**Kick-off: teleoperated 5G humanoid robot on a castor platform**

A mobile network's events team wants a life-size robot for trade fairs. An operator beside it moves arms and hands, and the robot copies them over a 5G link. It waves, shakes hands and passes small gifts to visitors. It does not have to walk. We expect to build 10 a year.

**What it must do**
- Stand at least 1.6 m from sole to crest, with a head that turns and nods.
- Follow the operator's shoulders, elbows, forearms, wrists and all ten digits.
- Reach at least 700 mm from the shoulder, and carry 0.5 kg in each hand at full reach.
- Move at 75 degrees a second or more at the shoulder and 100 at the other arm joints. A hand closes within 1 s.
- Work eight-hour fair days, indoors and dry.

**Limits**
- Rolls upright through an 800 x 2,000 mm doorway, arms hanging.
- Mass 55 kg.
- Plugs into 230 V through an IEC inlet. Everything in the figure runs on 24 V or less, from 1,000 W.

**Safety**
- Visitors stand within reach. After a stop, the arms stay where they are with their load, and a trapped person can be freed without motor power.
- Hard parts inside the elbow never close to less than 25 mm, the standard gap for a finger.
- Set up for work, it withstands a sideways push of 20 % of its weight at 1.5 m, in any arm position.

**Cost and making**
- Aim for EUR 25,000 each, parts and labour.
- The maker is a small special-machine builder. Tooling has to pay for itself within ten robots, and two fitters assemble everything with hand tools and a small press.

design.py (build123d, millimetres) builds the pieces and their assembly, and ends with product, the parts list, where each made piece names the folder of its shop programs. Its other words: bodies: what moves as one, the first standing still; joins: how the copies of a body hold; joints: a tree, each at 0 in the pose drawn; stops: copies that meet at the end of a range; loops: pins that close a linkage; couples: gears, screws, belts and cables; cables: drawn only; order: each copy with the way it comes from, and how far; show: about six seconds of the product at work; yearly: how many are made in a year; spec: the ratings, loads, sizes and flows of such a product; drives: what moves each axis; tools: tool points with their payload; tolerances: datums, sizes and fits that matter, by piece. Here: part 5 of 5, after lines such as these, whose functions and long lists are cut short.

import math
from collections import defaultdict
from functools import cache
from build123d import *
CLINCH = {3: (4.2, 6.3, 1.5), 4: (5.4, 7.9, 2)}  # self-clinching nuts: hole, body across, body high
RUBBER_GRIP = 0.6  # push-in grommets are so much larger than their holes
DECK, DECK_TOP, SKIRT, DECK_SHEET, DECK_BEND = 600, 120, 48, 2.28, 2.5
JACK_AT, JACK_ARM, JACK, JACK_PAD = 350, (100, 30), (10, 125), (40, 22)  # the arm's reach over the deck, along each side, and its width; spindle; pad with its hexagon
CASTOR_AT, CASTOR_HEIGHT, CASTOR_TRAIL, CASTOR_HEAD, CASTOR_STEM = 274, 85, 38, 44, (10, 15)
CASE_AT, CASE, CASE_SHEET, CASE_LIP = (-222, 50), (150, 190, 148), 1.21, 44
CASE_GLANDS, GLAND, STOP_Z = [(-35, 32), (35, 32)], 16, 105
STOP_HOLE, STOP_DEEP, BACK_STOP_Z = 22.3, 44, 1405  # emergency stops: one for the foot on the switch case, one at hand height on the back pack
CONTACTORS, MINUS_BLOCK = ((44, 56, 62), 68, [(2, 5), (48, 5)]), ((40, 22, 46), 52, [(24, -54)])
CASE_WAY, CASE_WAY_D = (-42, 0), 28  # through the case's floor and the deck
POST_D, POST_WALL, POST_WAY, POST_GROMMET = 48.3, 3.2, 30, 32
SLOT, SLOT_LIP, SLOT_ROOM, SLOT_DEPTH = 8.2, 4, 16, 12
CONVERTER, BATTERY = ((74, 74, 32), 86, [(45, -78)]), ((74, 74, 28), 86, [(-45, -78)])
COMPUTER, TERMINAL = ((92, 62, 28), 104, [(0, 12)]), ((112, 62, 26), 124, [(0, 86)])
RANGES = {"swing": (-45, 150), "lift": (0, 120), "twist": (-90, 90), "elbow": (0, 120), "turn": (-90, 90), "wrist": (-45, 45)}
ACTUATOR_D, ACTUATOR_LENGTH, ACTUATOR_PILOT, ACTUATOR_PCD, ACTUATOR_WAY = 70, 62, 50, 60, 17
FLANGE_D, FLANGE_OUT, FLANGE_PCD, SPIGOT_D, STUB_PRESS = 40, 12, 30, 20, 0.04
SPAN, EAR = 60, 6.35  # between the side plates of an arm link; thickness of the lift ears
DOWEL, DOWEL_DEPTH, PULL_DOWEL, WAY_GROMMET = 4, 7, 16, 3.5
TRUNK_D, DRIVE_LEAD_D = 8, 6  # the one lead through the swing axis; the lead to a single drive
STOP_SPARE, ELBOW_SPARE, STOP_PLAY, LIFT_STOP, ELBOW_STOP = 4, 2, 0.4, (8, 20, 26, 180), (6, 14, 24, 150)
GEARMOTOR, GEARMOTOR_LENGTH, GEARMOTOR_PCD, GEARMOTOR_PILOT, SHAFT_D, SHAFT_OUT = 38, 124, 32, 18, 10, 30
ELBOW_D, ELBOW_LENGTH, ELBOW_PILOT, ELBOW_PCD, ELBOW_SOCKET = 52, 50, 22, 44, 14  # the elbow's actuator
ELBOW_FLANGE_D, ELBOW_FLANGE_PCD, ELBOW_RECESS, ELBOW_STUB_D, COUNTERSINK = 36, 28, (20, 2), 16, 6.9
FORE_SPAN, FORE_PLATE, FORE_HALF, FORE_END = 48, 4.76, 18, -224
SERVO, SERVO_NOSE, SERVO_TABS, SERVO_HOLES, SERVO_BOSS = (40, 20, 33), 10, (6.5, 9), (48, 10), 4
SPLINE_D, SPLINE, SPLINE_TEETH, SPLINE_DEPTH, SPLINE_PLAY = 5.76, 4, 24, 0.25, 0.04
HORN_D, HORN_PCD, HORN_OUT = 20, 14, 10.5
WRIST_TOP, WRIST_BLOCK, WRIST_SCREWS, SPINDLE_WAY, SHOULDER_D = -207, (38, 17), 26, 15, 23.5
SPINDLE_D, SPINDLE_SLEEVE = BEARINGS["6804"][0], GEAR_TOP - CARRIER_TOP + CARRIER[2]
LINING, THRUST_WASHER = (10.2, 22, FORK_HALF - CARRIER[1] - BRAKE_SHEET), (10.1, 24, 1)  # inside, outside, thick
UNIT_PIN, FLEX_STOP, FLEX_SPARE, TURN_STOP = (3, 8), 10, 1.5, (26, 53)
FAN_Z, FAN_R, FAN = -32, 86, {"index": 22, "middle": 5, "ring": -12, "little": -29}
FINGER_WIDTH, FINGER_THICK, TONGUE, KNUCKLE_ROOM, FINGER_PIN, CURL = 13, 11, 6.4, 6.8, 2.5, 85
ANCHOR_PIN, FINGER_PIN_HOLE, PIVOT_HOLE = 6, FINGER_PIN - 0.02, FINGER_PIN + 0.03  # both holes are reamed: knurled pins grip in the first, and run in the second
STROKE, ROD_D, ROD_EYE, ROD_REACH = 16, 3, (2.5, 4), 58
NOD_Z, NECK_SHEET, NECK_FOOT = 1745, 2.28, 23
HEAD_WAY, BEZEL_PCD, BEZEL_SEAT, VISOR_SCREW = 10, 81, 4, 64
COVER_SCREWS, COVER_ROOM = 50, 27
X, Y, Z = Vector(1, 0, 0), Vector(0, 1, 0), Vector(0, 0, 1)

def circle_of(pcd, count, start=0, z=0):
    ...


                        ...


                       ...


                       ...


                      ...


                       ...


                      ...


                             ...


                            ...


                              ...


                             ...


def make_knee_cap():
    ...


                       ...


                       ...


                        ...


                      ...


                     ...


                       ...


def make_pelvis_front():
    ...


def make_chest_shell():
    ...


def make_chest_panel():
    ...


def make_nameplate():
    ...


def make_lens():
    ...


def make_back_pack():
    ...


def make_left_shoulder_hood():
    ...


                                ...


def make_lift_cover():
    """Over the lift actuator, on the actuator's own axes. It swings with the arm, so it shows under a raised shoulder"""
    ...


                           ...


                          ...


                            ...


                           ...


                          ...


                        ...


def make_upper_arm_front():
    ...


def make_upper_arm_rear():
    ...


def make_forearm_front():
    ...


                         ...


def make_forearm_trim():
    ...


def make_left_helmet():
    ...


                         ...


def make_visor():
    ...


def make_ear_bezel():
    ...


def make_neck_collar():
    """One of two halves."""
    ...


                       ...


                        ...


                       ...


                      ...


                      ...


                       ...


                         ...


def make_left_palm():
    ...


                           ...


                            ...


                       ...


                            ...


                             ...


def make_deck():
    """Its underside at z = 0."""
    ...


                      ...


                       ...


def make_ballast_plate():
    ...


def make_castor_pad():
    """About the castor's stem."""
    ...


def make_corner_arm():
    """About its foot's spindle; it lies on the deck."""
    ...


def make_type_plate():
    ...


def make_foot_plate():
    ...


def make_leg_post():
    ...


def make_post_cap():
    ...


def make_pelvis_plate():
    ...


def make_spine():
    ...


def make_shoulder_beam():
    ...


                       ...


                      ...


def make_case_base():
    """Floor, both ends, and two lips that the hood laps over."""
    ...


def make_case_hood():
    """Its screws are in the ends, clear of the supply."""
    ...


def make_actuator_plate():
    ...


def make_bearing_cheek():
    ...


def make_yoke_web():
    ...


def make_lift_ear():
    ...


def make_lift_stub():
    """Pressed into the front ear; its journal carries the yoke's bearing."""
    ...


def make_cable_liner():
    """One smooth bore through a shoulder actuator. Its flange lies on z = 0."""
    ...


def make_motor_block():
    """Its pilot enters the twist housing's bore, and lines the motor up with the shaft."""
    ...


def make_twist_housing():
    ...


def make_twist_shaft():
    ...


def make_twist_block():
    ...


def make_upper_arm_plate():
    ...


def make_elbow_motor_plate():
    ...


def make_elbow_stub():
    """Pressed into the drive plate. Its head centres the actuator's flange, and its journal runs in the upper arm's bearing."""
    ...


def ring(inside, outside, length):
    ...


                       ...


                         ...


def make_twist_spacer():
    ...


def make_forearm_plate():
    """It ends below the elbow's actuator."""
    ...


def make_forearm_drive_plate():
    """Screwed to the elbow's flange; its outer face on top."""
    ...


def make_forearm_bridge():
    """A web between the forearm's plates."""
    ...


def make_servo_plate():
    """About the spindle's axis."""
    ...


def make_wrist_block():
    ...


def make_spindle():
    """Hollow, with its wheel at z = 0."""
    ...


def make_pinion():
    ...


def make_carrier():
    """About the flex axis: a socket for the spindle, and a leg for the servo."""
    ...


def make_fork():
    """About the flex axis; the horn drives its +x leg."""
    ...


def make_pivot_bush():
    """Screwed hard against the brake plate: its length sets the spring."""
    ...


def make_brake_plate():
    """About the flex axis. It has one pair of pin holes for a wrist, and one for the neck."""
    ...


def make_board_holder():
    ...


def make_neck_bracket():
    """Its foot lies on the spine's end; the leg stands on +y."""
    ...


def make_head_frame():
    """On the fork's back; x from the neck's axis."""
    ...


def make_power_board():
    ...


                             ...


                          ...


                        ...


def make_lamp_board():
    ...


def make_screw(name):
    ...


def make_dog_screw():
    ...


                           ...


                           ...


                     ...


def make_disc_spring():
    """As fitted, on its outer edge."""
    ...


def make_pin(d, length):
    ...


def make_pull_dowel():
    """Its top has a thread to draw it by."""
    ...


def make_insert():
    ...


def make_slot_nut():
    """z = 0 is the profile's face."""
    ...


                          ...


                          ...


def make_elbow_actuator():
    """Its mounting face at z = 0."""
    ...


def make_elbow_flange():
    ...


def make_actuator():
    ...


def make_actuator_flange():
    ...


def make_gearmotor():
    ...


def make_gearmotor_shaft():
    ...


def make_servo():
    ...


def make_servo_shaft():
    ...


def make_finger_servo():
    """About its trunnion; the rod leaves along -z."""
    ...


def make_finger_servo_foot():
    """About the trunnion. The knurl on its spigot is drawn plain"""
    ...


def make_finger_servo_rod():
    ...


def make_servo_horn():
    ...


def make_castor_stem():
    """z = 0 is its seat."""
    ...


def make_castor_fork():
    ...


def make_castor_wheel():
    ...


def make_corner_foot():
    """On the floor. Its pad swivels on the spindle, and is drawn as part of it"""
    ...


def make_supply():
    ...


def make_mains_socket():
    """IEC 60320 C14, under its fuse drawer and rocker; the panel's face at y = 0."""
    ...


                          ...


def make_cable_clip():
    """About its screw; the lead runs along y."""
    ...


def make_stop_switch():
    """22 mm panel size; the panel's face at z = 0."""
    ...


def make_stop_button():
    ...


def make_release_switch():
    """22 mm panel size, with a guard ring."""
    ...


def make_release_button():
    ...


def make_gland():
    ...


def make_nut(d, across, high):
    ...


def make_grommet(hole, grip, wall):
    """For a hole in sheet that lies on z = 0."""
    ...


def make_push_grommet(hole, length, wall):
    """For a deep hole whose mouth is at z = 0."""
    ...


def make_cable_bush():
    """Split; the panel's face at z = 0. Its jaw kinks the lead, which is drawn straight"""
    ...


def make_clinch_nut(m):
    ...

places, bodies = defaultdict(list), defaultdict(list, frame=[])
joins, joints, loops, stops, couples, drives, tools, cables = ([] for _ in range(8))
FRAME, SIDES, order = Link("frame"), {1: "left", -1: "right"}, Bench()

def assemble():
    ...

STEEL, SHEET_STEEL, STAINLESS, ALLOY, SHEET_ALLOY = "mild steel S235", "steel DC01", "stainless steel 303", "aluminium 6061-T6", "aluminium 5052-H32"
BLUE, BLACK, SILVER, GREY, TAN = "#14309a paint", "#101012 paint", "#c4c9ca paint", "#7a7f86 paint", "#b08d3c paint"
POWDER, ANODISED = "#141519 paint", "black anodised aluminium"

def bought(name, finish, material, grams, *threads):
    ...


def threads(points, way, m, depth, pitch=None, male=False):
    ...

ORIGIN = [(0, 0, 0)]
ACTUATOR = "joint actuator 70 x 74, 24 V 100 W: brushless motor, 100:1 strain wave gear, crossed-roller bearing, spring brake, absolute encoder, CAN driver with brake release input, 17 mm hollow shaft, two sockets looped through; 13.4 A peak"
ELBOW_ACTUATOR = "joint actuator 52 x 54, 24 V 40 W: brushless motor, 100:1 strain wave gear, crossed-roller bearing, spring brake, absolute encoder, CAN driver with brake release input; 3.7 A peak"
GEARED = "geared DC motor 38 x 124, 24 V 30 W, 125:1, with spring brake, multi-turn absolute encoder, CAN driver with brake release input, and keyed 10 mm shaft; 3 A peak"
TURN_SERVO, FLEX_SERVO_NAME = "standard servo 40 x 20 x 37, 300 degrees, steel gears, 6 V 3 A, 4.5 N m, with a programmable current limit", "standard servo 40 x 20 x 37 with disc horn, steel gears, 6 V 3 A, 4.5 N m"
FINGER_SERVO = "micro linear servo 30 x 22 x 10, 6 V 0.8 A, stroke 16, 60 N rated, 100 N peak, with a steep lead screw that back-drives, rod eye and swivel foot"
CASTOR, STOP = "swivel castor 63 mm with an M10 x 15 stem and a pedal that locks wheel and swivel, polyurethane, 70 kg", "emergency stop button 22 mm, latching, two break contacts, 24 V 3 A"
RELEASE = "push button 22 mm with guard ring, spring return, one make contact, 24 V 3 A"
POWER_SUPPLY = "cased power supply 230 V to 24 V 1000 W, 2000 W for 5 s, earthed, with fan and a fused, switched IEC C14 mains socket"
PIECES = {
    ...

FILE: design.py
    "Way grommet": bought("ribbed push-in grommet that grips an 8 mm cable in a 20 mm hole", "black rubber", "rubber", 1.8),
    "Spindle grommet": bought("ribbed sleeve grommet 15 x 37", "black rubber", "rubber", 3),
    **{f"Clinch nut M{m}": {"bought": f"CLINCH M{m}"} for m in CLINCH},
    "Slot nut": bought("slot nut, slot 8, M6", "zinc steel", STEEL, 9, threads([(0, 0, -1)], -Z, 6, SLOT_LIP + 3)),
    "Actuator": bought(ACTUATOR, ANODISED, ALLOY, 370, threads(circle_of(ACTUATOR_PCD, 6), -Z, 4, 9), threads(circle_of(COVER_SCREWS, 2, z=-ACTUATOR_LENGTH), Z, 3, 7)),
    "Actuator flange": bought(ACTUATOR, "aluminium", ALLOY, 80, threads(circle_of(FLANGE_PCD, 8, 22.5, FLANGE_OUT), -Z, 4, 9)),
    "Gearmotor": bought(GEARED, BLACK, STEEL, 390, threads(circle_of(GEARMOTOR_PCD, 4, 45), -Z, 4, 9)),
    "Gearmotor shaft": bought(GEARED, "steel", "steel C45", 25),
    "Elbow actuator": bought(ELBOW_ACTUATOR, BLACK, ALLOY, 260, threads(circle_of(ELBOW_PCD, 6), Z, 3, 8)),
    "Elbow flange": bought(ELBOW_ACTUATOR, "aluminium", ALLOY, 40, threads(circle_of(ELBOW_FLANGE_PCD, 6, z=(SPAN + FORE_SPAN) / 2), -Z, 3, 7)),
    "Actuator plug": bought("keyed, latching five-pole cable plug, 24 V 20 A, CAN and brake release", "black plastic", "PA6", 3),
    "Shoulder plug": bought("keyed, latching five-pole angled cable plug, 24 V 20 A, CAN and brake release", "black plastic", "PA6", 5),
    "Turn servo": bought(TURN_SERVO, "black plastic", "PA6-GF30", 60),
    "Turn servo shaft": bought(TURN_SERVO, "steel", "steel C45", 2, threads([(0, 0, SERVO_BOSS + SPLINE)], -Z, 3, 6.5)),
    "Flex servo": bought(FLEX_SERVO_NAME, "black plastic", "PA6-GF30", 60),
    "Flex servo horn": bought(FLEX_SERVO_NAME, "aluminium", ALLOY, 5, threads(circle_of(HORN_PCD, 4, z=HORN_OUT), -Z, 3, 4)),
    "Finger servo": bought(FINGER_SERVO, ANODISED, ALLOY, 17), "Finger servo rod": bought(FINGER_SERVO, "stainless steel", STAINLESS, 2),
    "Finger servo foot": bought(FINGER_SERVO, ANODISED, ALLOY, 1),
    "Castor stem": bought(CASTOR, BLACK, STEEL, 70, threads(ORIGIN, Z, *CASTOR_STEM, male=True)),
    "Castor fork": bought(CASTOR, BLACK, STEEL, 170), "Castor wheel": bought(CASTOR, "black rubber", "PA6", 80),  # the brake's pedal is drawn as part of the fork
    "Corner foot": bought("levelling foot M10 x 125 with a swivelling 40 mm pad", "zinc steel", STEEL, 110, threads([(0, 0, JACK_PAD[1])], Z, *JACK, male=True)),
    "Foot nut": bought("thin lock nut M10", "zinc steel", STEEL, 5.5, threads(ORIGIN, Z, JACK[0], 5)),
    "Supply": bought(POWER_SUPPLY, BLACK, STEEL, 2980), "Mains socket": bought(POWER_SUPPLY, "black plastic", "PA6", 20),
    "Contactor": bought("DC contactor 24 V 80 A with mirror contact, coil diode and a 5 A fuse on its auxiliary terminal", "grey plastic", "PBT-GF30", 190),
    "Minus block": bought("one-pole distribution block 100 A, for 0.75 to 16 mm2", "grey plastic", "PA6", 60),
    "Stop switch": bought(STOP, "yellow plastic", "PA6", 45, threads([(0, 0, 0)], -Z, 22, STOP_DEEP, 1.5, True)), "Stop button": bought(STOP, "red plastic", "PA6", 12),
    "Release switch": bought(RELEASE, "black plastic", "PA6", 25, threads(ORIGIN, -Z, 22, STOP_DEEP, 1.5, True)), "Release button": bought(RELEASE, "black plastic", "PA6", 2),
    "Switch nut": bought("panel nut M22 x 1.5", "black plastic", "PA6", 2, threads(ORIGIN, Z, 22, 5, 1.5)),
    "Converter 6 V": bought("DC converter 24 V to 6 V 30 A, common minus", "aluminium", "aluminium A380", 320),
    "Release battery": bought("buffer battery 24 V 2 A, 19 Wh, lithium iron phosphate, with built-in charger and regulated output", "black plastic", "ABS", 280),
    "Computer": bought("single-board computer in a finned case, 9 to 36 V, 15 W", ANODISED, ALLOY, 180),
    "5G terminal": bought("5G terminal with built-in antennas and Ethernet, 9 to 36 V, 10 W", "white plastic", "ABS", 210),
    "Cable clip": bought("P-clip that clamps an 8 mm cable, for an M3 screw", "black plastic", "PA6", 0.8),
}


def copies(piece, shape):
    return [place * shape for place in places[piece]]


def both(**moves):
    return {f"{side} {name}": value for name, values in moves.items() for side, value in zip(SIDES.values(), values)}


def grip(left, right):
    return {f"{side} {digit}": share * STROKE for side, share in zip(SIDES.values(), (left, right)) for digit in ("thumb", *FAN)}


assemble()

if __name__ == "__main__":
    assembly = Compound(children=[
        *copies("Deck", make_deck()),  # Deck
        *copies("Side rail", make_side_rail()),  # Side rail
        *copies("Cross rail", make_cross_rail()),  # Cross rail
        *copies("Ballast plate", make_ballast_plate()),  # Ballast plate
        *copies("Castor pad", make_castor_pad()),  # Castor pad
        *copies("Corner arm", make_corner_arm()),  # Corner arm
        *copies("Foot plate", make_foot_plate()),  # Foot plate
        *copies("Leg post", make_leg_post()),  # Leg post
        *copies("Post cap", make_post_cap()),  # Post cap
        *copies("Pelvis plate", make_pelvis_plate()),  # Pelvis plate
        *copies("Case base", make_case_base()),  # Case base
        *copies("Case hood", make_case_hood()),  # Case hood
        *copies("Spine", make_spine()),  # Spine
        *copies("Front tray", make_front_tray()),  # Front tray
        *copies("Rear tray", make_rear_tray()),  # Rear tray
        *copies("Neck bracket", make_neck_bracket()),  # Neck bracket
        *copies("Head frame", make_head_frame()),  # Head frame
        *copies("Fork", make_fork()),  # Fork
        *copies("Shoulder beam", make_shoulder_beam()),  # Shoulder beam
        *copies("Actuator plate", make_actuator_plate()),  # Actuator plate
        *copies("Bearing cheek", make_bearing_cheek()),  # Bearing cheek
        *copies("Yoke web", make_yoke_web()),  # Yoke web
        *copies("Lift ear", make_lift_ear()),  # Lift ear
        *copies("Motor block", make_motor_block()),  # Motor block
        *copies("Twist housing", make_twist_housing()),  # Twist housing
        *copies("Twist block", make_twist_block()),  # Twist block
        *copies("Upper arm plate", make_upper_arm_plate()),  # Upper arm plate
        *copies("Elbow motor plate", make_elbow_motor_plate()),  # Elbow motor plate
        *copies("Forearm plate", make_forearm_plate()),  # Forearm plate
        *copies("Forearm drive plate", make_forearm_drive_plate()),  # Forearm drive plate
        *copies("Forearm bridge", make_forearm_bridge()),  # Forearm bridge
        *copies("Servo plate", make_servo_plate()),  # Servo plate
        *copies("Wrist block", make_wrist_block()),  # Wrist block
        *copies("Carrier", make_carrier()),  # Carrier
        *copies("Twist shaft", make_twist_shaft()),  # Twist shaft
        *copies("Spindle", make_spindle()),  # Spindle
        *copies("Lift stub", make_lift_stub()),  # Lift stub
        *copies("Elbow stub", make_elbow_stub()),  # Elbow stub
        *copies("Wrist ring", make_wrist_ring()),  # Wrist ring
        *copies("Wrist spacer", make_wrist_spacer()),  # Wrist spacer
        *copies("Twist spacer", make_twist_spacer()),  # Twist spacer
        *copies("Pinion", make_pinion()),  # Pinion
        *copies("Pivot bush", make_pivot_bush()),  # Pivot bush
        *copies("Brake plate", make_brake_plate()),  # Brake plate
        *copies("Cable liner", make_cable_liner()),  # Cable liner
        *copies("Long link", make_long_link()),  # Long link
        *copies("Short link", make_short_link()),  # Short link
        *copies("Knuckle bush", make_knuckle_bush()),  # Knuckle bush
        *copies("Foot shell", make_foot_shell()),  # Foot shell
        *copies("Heel shell", make_heel_shell()),  # Heel shell
        *copies("Shin front", make_shin_front()),  # Shin front
        *copies("Shin rear", make_shin_rear()),  # Shin rear
        *copies("Left thigh front", make_left_thigh_front()),  # Left thigh front
        *copies("Left thigh rear", make_left_thigh_rear()),  # Left thigh rear
        *copies("Right thigh front", make_right_thigh_front()),  # Right thigh front
        *copies("Right thigh rear", make_right_thigh_rear()),  # Right thigh rear
        *copies("Hip front", make_hip_front()),  # Hip front
        *copies("Hip rear", make_hip_rear()),  # Hip rear
        *copies("Chest shell", make_chest_shell()),  # Chest shell
        *copies("Back shell", make_back_shell()),  # Back shell
        *copies("Left cap front", make_left_cap_front()),  # Left cap front
        *copies("Left cap rear", make_left_cap_rear()),  # Left cap rear
        *copies("Right cap front", make_right_cap_front()),  # Right cap front
        *copies("Right cap rear", make_right_cap_rear()),  # Right cap rear
        *copies("Upper arm front", make_upper_arm_front()),  # Upper arm front
        *copies("Forearm front", make_forearm_front()),  # Forearm front
        *copies("Forearm rear", make_forearm_rear()),  # Forearm rear
        *copies("Upper arm pad", make_upper_arm_pad()),  # Upper arm pad
        *copies("Forearm pad", make_forearm_pad()),  # Forearm pad
        *copies("Ankle front", make_ankle_front()),  # Ankle front
        *copies("Ankle rear", make_ankle_rear()),  # Ankle rear
        *copies("Knee front", make_knee_front()),  # Knee front
        *copies("Knee rear", make_knee_rear()),  # Knee rear
        *copies("Pelvis front", make_pelvis_front()),  # Pelvis front
        *copies("Pelvis rear", make_pelvis_rear()),  # Pelvis rear
        *copies("Back pack", make_back_pack()),  # Back pack
        *copies("Left shoulder hood", make_left_shoulder_hood()),  # Left shoulder hood
        *copies("Right shoulder hood", make_right_shoulder_hood()),  # Right shoulder hood
        *copies("Lift cover", make_lift_cover()),  # Lift cover
        *copies("Upper arm rear", make_upper_arm_rear()),  # Upper arm rear
        *copies("Neck collar", make_neck_collar()),  # Neck collar
        *copies("Ear bezel", make_ear_bezel()),  # Ear bezel
        *copies("Board holder", make_board_holder()),  # Board holder
        *copies("Knee cap", make_knee_cap()),  # Knee cap
        *copies("Left helmet", make_left_helmet()),  # Left helmet
        *copies("Right helmet", make_right_helmet()),  # Right helmet
        *copies("Left palm", make_left_palm()),  # Left palm
        *copies("Right palm", make_right_palm()),  # Right palm
        *copies("First bone", make_first_bone()),  # First bone
        *copies("Middle bone", make_middle_bone()),  # Middle bone
        *copies("Finger tip", make_finger_tip()),  # Finger tip
        *copies("Thumb tip", make_thumb_tip()),  # Thumb tip
        *copies("Left hand back", make_left_hand_back()),  # Left hand back
        *copies("Left hand front", make_left_hand_front()),  # Left hand front
        *copies("Right hand back", make_right_hand_back()),  # Right hand back
        *copies("Right hand front", make_right_hand_front()),  # Right hand front
        *copies("Chest panel", make_chest_panel()),  # Chest panel
        *copies("Visor", make_visor()),  # Visor
        *copies("Nameplate", make_nameplate()),  # Nameplate
        *copies("Type plate", make_type_plate()),  # Type plate
        *copies("Lens", make_lens()),  # Lens
        *copies("Forearm trim", make_forearm_trim()),  # Forearm trim
        *copies("Power board", make_power_board()),  # Power board
        *copies("Servo rail board", make_servo_rail_board()),  # Servo rail board
        *copies("Control board", make_control_board()),  # Control board
        *copies("Servo board", make_servo_board()),  # Servo board
        *copies("Lamp board", make_lamp_board()),  # Lamp board
        *copies("Castor stem", make_castor_stem()),  # Castor stem
        *copies("Castor fork", make_castor_fork()),  # Castor fork
        *copies("Castor wheel", make_castor_wheel()),  # Castor wheel
        *copies("Corner foot", make_corner_foot()),  # Corner foot
        *copies("Foot nut", make_nut(JACK[0], 16, 5)),  # Foot nut
        *copies("Supply", make_supply()),  # Supply
        *copies("Contactor", make_unit(CONTACTORS, 4)),  # Contactor
        *copies("Minus block", make_unit(MINUS_BLOCK, 4)),  # Minus block
        *copies("Stop switch", make_stop_switch()),  # Stop switch
        *copies("Stop button", make_stop_button()),  # Stop button
        *copies("Release switch", make_release_switch()),  # Release switch
        *copies("Release button", make_release_button()),  # Release button
        *copies("Switch nut", make_nut(22, 27, 5)),  # Switch nut
        *copies("Cable gland", make_gland()),  # Cable gland
        *copies("Gland nut", make_nut(GLAND, 22, 5)),  # Gland nut
        *copies("Grommet", make_grommet(CASE_WAY_D, DECK_SHEET + CASE_SHEET, 3)),  # Grommet
        *copies("Head grommet", make_grommet(HEAD_WAY, NECK_SHEET, 2)),  # Head grommet
        *copies("Cable bush", make_cable_bush()),  # Cable bush
        *copies("Cable clip", make_cable_clip()),  # Cable clip
        *copies("Post grommet", make_push_grommet(POST_WAY, POST_GROMMET, 3)),  # Post grommet
        *copies("Way grommet", make_push_grommet(SPIGOT_D, WAY_GROMMET, (SPIGOT_D - TRUNK_D + RUBBER_GRIP) / 2)),  # Way grommet
        *copies("Spindle grommet", make_push_grommet(SPINDLE_WAY, SPINDLE_SLEEVE, 1.2)),  # Spindle grommet
        *copies("Clinch nut M3", make_clinch_nut(3)),  # Clinch nut M3
        *copies("Clinch nut M4", make_clinch_nut(4)),  # Clinch nut M4
        *copies("Mains socket", make_mains_socket()),  # Mains socket
        *copies("Converter 6 V", make_unit(CONVERTER)),  # Converter 6 V
        *copies("Release battery", make_unit(BATTERY)),  # Release battery
        *copies("Computer", make_unit(COMPUTER)),  # Computer
        *copies("5G terminal", make_unit(TERMINAL)),  # 5G terminal
        *copies("Actuator", make_actuator()),  # Actuator
        *copies("Actuator flange", make_actuator_flange()),  # Actuator flange
        *copies("Gearmotor", make_gearmotor()),  # Gearmotor
        *copies("Gearmotor shaft", make_gearmotor_shaft()),  # Gearmotor shaft
        *copies("Elbow actuator", make_elbow_actuator()),  # Elbow actuator
        *copies("Elbow flange", make_elbow_flange()),  # Elbow flange
        *copies("Actuator plug", make_actuator_plug()),  # Actuator plug
        *copies("Shoulder plug", make_shoulder_plug()),  # Shoulder plug
        *copies("Turn servo", make_servo()),  # Turn servo
        *copies("Turn servo shaft", make_servo_shaft()),  # Turn servo shaft
        *copies("Flex servo", make_servo()),  # Flex servo
        *copies("Flex servo horn", make_servo_horn()),  # Flex servo horn
        *copies("Finger servo", make_finger_servo()),  # Finger servo
        *copies("Finger servo rod", make_finger_servo_rod()),  # Finger servo rod
        *copies("Finger servo foot", make_finger_servo_foot()),  # Finger servo foot
        *copies("Slot nut", make_slot_nut()),  # Slot nut
        *copies("Standoff", make_standoff()),  # Standoff
        *copies("Insert", make_insert()),  # Insert
        *copies("Brake lining", ring(*LINING)),  # Brake lining
        *copies("Thrust washer", ring(*THRUST_WASHER)),  # Thrust washer

        *copies("Disc spring", make_disc_spring()),  # Disc spring
        *copies("Dowel", make_pin(DOWEL, 12)),  # Dowel
        *copies("Pull dowel", make_pull_dowel()),  # Pull dowel
        *copies("Lift stop pin", make_pin(*LIFT_STOP[:2])),  # Lift stop pin
        *copies("Elbow stop pin", make_pin(*ELBOW_STOP[:2])),  # Elbow stop pin
        *copies("Stop pin", make_pin(*UNIT_PIN)),  # Stop pin
        *copies("Finger pin", make_pin(FINGER_PIN, FINGER_WIDTH - 1)),  # Finger pin
        *copies("Anchor pin", make_pin(FINGER_PIN, ANCHOR_PIN)),  # Anchor pin
        *copies("Outer ring 6900", make_outer_ring("6900")),  # Outer ring 6900
        *copies("Inner ring 6900", make_inner_ring("6900")),  # Inner ring 6900
        *copies("Outer ring 6804", make_outer_ring("6804")),  # Outer ring 6804
        *copies("Inner ring 6804", make_inner_ring("6804")),  # Inner ring 6804
        *copies("Outer ring 6806", make_outer_ring("6806")),  # Outer ring 6806
        *copies("Inner ring 6806", make_inner_ring("6806")),  # Inner ring 6806
        *copies("Countersunk screw M3x10", make_screw("ISO10642 M3x10")),  # Countersunk screw M3x10
        *copies("Cap screw M3x8", make_screw("ISO4762 M3x8")),  # Cap screw M3x8
        *copies("Cap screw M3x12", make_screw("ISO4762 M3x12")),  # Cap screw M3x12
        *copies("Cap screw M4x12", make_screw("ISO4762 M4x12")),  # Cap screw M4x12
        *copies("Cap screw M4x16", make_screw("ISO4762 M4x16")),  # Cap screw M4x16
        *copies("Cap screw M4x20", make_screw("ISO4762 M4x20")),  # Cap screw M4x20
        *copies("Cap screw M5x12", make_screw("ISO4762 M5x12")),  # Cap screw M5x12
        *copies("Cap screw M5x16", make_screw("ISO4762 M5x16")),  # Cap screw M5x16
        *copies("Cap screw M5x20", make_screw("ISO4762 M5x20")),  # Cap screw M5x20
        *copies("Cap screw M6x20", make_screw("ISO4762 M6x20")),  # Cap screw M6x20
        *copies("Cap screw M8x20", make_screw("ISO4762 M8x20")),  # Cap screw M8x20
        *copies("Cap screw M10x25", make_screw("ISO4762 M10x25")),  # Cap screw M10x25
        *copies("Button screw M3x5", make_screw("ISO7380 M3x5")),  # Button screw M3x5
        *copies("Button screw M3x6", make_screw("ISO7380 M3x6")),  # Button screw M3x6
        *copies("Button screw M3x8", make_screw("ISO7380 M3x8")),  # Button screw M3x8
        *copies("Button screw M3x10", make_screw("ISO7380 M3x10")),  # Button screw M3x10
        *copies("Button screw M3x30", make_screw("ISO7380 M3x30")),  # Button screw M3x30
        *copies("Button screw M4x6", make_screw("ISO7380 M4x6")),  # Button screw M4x6
        *copies("Button screw M4x8", make_screw("ISO7380 M4x8")),  # Button screw M4x8
        *copies("Button screw M4x10", make_screw("ISO7380 M4x10")),  # Button screw M4x10
        *copies("Button screw M4x12", make_screw("ISO7380 M4x12")),  # Button screw M4x12
        *copies("Button screw M4x16", make_screw("ISO7380 M4x16")),  # Button screw M4x16
        *copies("Button screw M6x10", make_screw("ISO7380 M6x10")),  # Button screw M6x10
        *copies("Tapping screw 2.2x6.5", make_screw("TAPPING 2.2x6.5")),  # Tapping screw 2.2x6.5
        *copies("Tapping screw 2.9x9.5", make_screw("TAPPING 2.9x9.5")),  # Tapping screw 2.9x9.5
        *copies("Tapping screw 2.9x13", make_screw("TAPPING 2.9x13")),  # Tapping screw 2.9x13
        *copies("Tapping screw 2.9x19", make_screw("TAPPING 2.9x19")),  # Tapping screw 2.9x19
        *copies("Tapping screw 4.2x16", make_screw("TAPPING 4.2x16")),  # Tapping screw 4.2x16
        *copies("Tapping screw 4.2x19", make_screw("TAPPING 4.2x19")),  # Tapping screw 4.2x19
        *copies("Set screw M4x6", make_screw("ISO4026 M4x6")),  # Set screw M4x6
        *copies("Dog screw", make_dog_screw()),  # Dog screw
    ])

product = {
    "name": "Teleoperated 5G humanoid robot", "yearly": 10, "pieces": PIECES, "bodies": dict(bodies), "joins": joins, "joints": joints,
    "loops": loops, "stops": stops, "couples": couples, "drives": drives, "tools": tools, "cables": cables, "order": order.steps,
    "show": [
        {"move": {**both(elbow=(30, 0), twist=(45, 0), wrist=(-25, 0)), "neck turn": -25}, "seconds": 1},
        {"move": {**both(elbow=(10, 20), twist=(-5, 0), wrist=(25, 0), turn=(35, 0), lift=(20, 15))}, "seconds": 0.8},
        {"move": {**both(swing=(-35, 35), lift=(-15, 10), twist=(20, -20), elbow=(-30, 70), turn=(0, 30), wrist=(0, 15)), "neck turn": 25}, "seconds": 1.4},
        {"move": {**grip(0.6, 0.55), "neck nod": 15}, "seconds": 0.8},
        {"move": {**both(elbow=(-30, 50), wrist=(0, -15)), "neck nod": -10}, "seconds": 0.6},
        {"move": {**both(swing=(20, 70), lift=(25, 45), twist=(40, 20), elbow=(10, 80), turn=(-30, -45)), **grip(0, 0), "neck turn": 0, "neck nod": 0}, "seconds": 1.4},
        {"move": both(**{name: (0, 0) for name in RANGES}), "seconds": 1.4}],
    # An arm's two ears are screwed to its twist housing, with a mandrel through their pilots, and the dowel holes are drilled and reamed
    # through ear and housing in that clamping. The three are marked, and stay a set. So do the twist block and its two plates, whose mandrel
    # lies in their elbow bores
    "tolerances": {"together": [["Twist housing", "Lift ear"], ["Twist block", "Upper arm plate"], ["Twist block", "Elbow motor plate"]]},
    "spec": {"grams": 55000, "volts": 24, "watts": 1000},
}
